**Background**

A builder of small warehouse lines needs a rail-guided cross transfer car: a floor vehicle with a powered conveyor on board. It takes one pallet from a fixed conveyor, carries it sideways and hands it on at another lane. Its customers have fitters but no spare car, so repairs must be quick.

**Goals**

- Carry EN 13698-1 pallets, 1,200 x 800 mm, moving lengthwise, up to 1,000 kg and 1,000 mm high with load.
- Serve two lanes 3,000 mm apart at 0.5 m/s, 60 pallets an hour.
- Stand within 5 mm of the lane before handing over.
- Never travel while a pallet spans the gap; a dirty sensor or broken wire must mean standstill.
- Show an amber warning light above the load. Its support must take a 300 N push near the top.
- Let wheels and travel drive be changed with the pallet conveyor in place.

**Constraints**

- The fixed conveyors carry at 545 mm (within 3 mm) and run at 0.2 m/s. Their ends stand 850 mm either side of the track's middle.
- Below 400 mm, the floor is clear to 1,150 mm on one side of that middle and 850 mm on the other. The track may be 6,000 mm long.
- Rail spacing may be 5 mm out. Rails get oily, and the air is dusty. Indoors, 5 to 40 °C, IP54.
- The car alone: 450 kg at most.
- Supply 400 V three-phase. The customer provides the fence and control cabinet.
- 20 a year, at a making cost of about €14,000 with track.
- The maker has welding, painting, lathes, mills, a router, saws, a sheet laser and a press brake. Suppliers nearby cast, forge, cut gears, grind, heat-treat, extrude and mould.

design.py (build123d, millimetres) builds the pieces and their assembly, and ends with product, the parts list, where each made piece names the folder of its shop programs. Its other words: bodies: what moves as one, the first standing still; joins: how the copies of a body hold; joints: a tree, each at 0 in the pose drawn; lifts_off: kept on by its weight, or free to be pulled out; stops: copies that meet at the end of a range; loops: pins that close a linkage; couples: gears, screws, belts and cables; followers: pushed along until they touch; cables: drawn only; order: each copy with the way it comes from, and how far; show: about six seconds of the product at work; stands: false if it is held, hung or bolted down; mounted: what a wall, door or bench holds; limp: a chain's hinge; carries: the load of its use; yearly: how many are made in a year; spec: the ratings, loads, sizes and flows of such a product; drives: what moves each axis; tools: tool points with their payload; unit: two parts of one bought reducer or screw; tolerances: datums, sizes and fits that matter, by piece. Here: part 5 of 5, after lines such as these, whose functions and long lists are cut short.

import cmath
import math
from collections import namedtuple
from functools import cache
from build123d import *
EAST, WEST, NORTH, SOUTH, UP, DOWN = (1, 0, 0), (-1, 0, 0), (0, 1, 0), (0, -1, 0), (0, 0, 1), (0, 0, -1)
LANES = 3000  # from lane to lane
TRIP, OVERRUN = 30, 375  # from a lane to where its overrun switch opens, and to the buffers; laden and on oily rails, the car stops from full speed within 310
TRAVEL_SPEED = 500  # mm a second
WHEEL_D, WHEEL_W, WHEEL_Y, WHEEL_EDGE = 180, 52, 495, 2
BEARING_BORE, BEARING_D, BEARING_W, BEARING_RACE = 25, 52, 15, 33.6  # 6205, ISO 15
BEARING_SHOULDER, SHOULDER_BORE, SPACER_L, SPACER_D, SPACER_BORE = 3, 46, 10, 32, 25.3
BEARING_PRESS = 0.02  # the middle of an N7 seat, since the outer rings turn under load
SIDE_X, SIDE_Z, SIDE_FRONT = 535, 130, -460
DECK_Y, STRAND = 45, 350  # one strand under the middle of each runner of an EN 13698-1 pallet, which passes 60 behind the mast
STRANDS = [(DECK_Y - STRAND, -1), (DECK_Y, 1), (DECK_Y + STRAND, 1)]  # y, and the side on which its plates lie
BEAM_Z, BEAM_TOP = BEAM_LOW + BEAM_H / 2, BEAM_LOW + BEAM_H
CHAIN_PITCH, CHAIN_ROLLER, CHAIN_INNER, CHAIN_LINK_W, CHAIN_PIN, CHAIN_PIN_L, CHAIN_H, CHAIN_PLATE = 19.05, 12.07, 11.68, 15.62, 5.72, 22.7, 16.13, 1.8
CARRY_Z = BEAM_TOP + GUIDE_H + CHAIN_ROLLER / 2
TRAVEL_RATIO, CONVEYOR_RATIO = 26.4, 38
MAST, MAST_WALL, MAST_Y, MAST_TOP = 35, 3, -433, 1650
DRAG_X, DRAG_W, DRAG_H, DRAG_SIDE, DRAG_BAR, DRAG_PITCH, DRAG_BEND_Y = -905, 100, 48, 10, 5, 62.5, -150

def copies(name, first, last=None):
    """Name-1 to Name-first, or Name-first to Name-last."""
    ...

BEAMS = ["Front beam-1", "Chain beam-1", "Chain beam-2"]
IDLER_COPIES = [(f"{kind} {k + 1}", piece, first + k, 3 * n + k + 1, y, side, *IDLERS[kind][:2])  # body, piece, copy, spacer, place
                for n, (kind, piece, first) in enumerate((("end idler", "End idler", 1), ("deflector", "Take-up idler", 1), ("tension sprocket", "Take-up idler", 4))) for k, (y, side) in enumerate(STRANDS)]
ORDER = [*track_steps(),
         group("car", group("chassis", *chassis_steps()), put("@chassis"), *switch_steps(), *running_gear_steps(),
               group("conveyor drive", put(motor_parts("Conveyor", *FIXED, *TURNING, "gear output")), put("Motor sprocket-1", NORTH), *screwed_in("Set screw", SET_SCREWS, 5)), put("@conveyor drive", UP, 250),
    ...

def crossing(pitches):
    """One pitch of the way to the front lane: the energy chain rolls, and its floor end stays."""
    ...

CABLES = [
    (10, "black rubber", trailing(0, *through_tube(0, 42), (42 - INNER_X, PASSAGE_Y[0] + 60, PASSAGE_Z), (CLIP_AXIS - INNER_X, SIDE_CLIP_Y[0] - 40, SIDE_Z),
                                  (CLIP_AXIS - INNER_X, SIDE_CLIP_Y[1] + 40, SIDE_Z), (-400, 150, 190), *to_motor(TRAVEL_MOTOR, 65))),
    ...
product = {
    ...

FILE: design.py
    "stops": [{"joint": "travel", "at": OVERRUN, "between": ["Drive shell-1", "Buffer-3"]}, {"joint": "travel", "at": -LANES - OVERRUN, "between": ["Housing shell-1", "Buffer-1"]}],
    "followers": [{"joint": f"overrun lever {k}", "between": [f"Overrun switch lever-{k}", f"Overrun cam-{k}"], "toward": -1} for k in (1, 2)],
    "couples": [
        {"follows": "drive axle", "drive": "travel", "between": ["Driven wheel-1", "Rail bar-1"], "friction": True},
        {"follows": "travel rotor", "drive": "drive axle", "ratio": TRAVEL_RATIO, "between": ["Travel gear input-1", "Travel gear output-1"], "unit": True},
        *[{"follows": f"idle wheel {k}", "drive": "travel", "between": [f"Idle wheel-{k}", f"Rail bar-{k}"], "friction": True} for k in (1, 2)],
        {"follows": "conveyor output", "drive": "conveyor", "between": ["Motor sprocket-1", "Shaft sprocket-1"], "belt": "Primary chain-1"},
        {"follows": "conveyor rotor", "drive": "conveyor output", "ratio": CONVEYOR_RATIO, "between": ["Conveyor gear input-1", "Conveyor gear output-1"], "unit": True},
        *[{"follows": body, "drive": "conveyor", "between": [f"{piece}-{k}", f"Drive sprocket-{body[-1]}"], "belt": f"Carrying chain-{body[-1]}", "crossed": body.startswith("deflector")}
          for body, piece, k, *_ in IDLER_COPIES],
    ],
    #   By the encoder's count the car slows 520 before a lane, meets that lane's flag at a creep, and stops 30 on; the chains may run only within 3 of that.
    #   The brake gives 730 N at the rails.
    # Conveyor: 5.1 N m x 38 x 0.93, which moves the chains at 0.2 m/s.
    #   The car may travel only while both barriers see their reflectors: a pallet in the gap, a dirty lens or a broken core each keeps it still.
    "drives": [{"joint": "travel", "by": ["Travel motor stator-1", "Travel motor rotor-1"], "rated": 1040, "peak": 1560, "speed": TRAVEL_SPEED, "brake": True},
               {"joint": "conveyor", "by": ["Conveyor motor stator-1", "Conveyor motor rotor-1"], "rated": 180, "peak": 360, "speed": 221, "brake": True}],
    # A laden pallet up to 1100 high passes under the beacon. Chains and sprockets lie open, so the car works inside a fence.
    "tools": [{"on": "Carrying chain-2", "at": [0, DECK_Y, CARRY_Z + CHAIN_H / 2], "payload_kg": 1000}],
    "carries": [{"on": copies("Carrying chain", 3), "newtons": 9810}],

    # The cabinet stands by the track and is left out; its lines end at three floor connectors, one for each motor and one for the signals, and its earth on the feed plate.
    # Rail 400 V 3~, 6 A fused: inverter 0.75 kW (2.3 A, 3.5 A peak) -> travel motor 1.5 A, by cable 1 (4G0.75 + 2 x 0.5, screened).
    #   Reversing contactors with motor protection -> conveyor motor 1.9 A, 9 A at start, by cable 2 (the same).
    #   Each earth core ends in its motor's terminal box; cable 12 (6 mm2, green and yellow) earths the chassis.
    # Rail 24 V DC, 5 A power supply: two brake relays -> brakes, 1.05 A each, by the pairs in cables 1 and 2.
    #   2 A fuse -> cable 3 (9 twisted pairs of 0.34, screened; 18 of 24 pins) -> terminals: controller output -> beacon 1.05 A (cable 4);
    #   inverter's counter <- encoder, two tracks, each with its complement in one pair, 50 mA (13, screened); safety relay, two channels <- break contacts of both overrun switches, in series (7, 8).
    # The screens of cables 1, 2, 3 and 13 are bonded all round at both ends, by EMC glands in metal housings. In the energy chain, dividers keep the signals 26 from the motor cables.
    # The safety relay also reads the fence's stop buttons and doors; it takes torque off the inverter and drops the contactors and brake relays.
    #   A hold-to-run key switch at the cabinet bridges the overrun switches, at a creep and away from the nearer buffers only.
    "cables": [{"d": d, "finish": finish, "through": through} for d, finish, through in CABLES],
    "order": ORDER,
    "show": [{"move": {"conveyor": 300}, "seconds": 1.4, "steady": True}, {"light": True, "seconds": 0.2}, *map(crossing, range(1, round(LANES / DRAG_PITCH) + 1)), {"move": {"conveyor": 0}, "seconds": 1.4, "steady": True}],
    "stands": False,
    "mounted": [*copies("Rail foot", 2), *copies("Flag", 2), *copies("Overrun cam", 2), "Feed plate-1"],  # the installer anchors them; the anchors are left out
    "tolerances": {"Idle wheel": {"features": [{"at": [(BEARING_D - BEARING_PRESS) / 2, 0, WHEEL_W / 2], "size": "JS7", "ra": 1.6}]},  # bearing seat 52 N7
                   **{name: {"datums": [[r, 0, 0]], "features": [{"at": [r, 0, SPACER_L], "place": 0.02}]}  # equal within the bearings' end play
                      for name, r in (("Bearing spacer", SPACER_D / 2 - 1), ("Outer spacer", SHOULDER_BORE / 2 + 1))}},
    "spec": {"grams": 550000, "volts": 400, "watts": 1300, "ip": 54,
             "loads": [*[{"on": beam, "newtons": 9810 / 3, "way": list(DOWN), "at": [0, y, BEAM_TOP]} for beam, (y, _) in zip(BEAMS, STRANDS)],
                       {"on": "Mast-1", "newtons": 300, "way": list(EAST), "at": [-SIDE_X - MAST / 2, MAST_Y, MAST_TOP - 50]}]},  # a hand on the mast
}
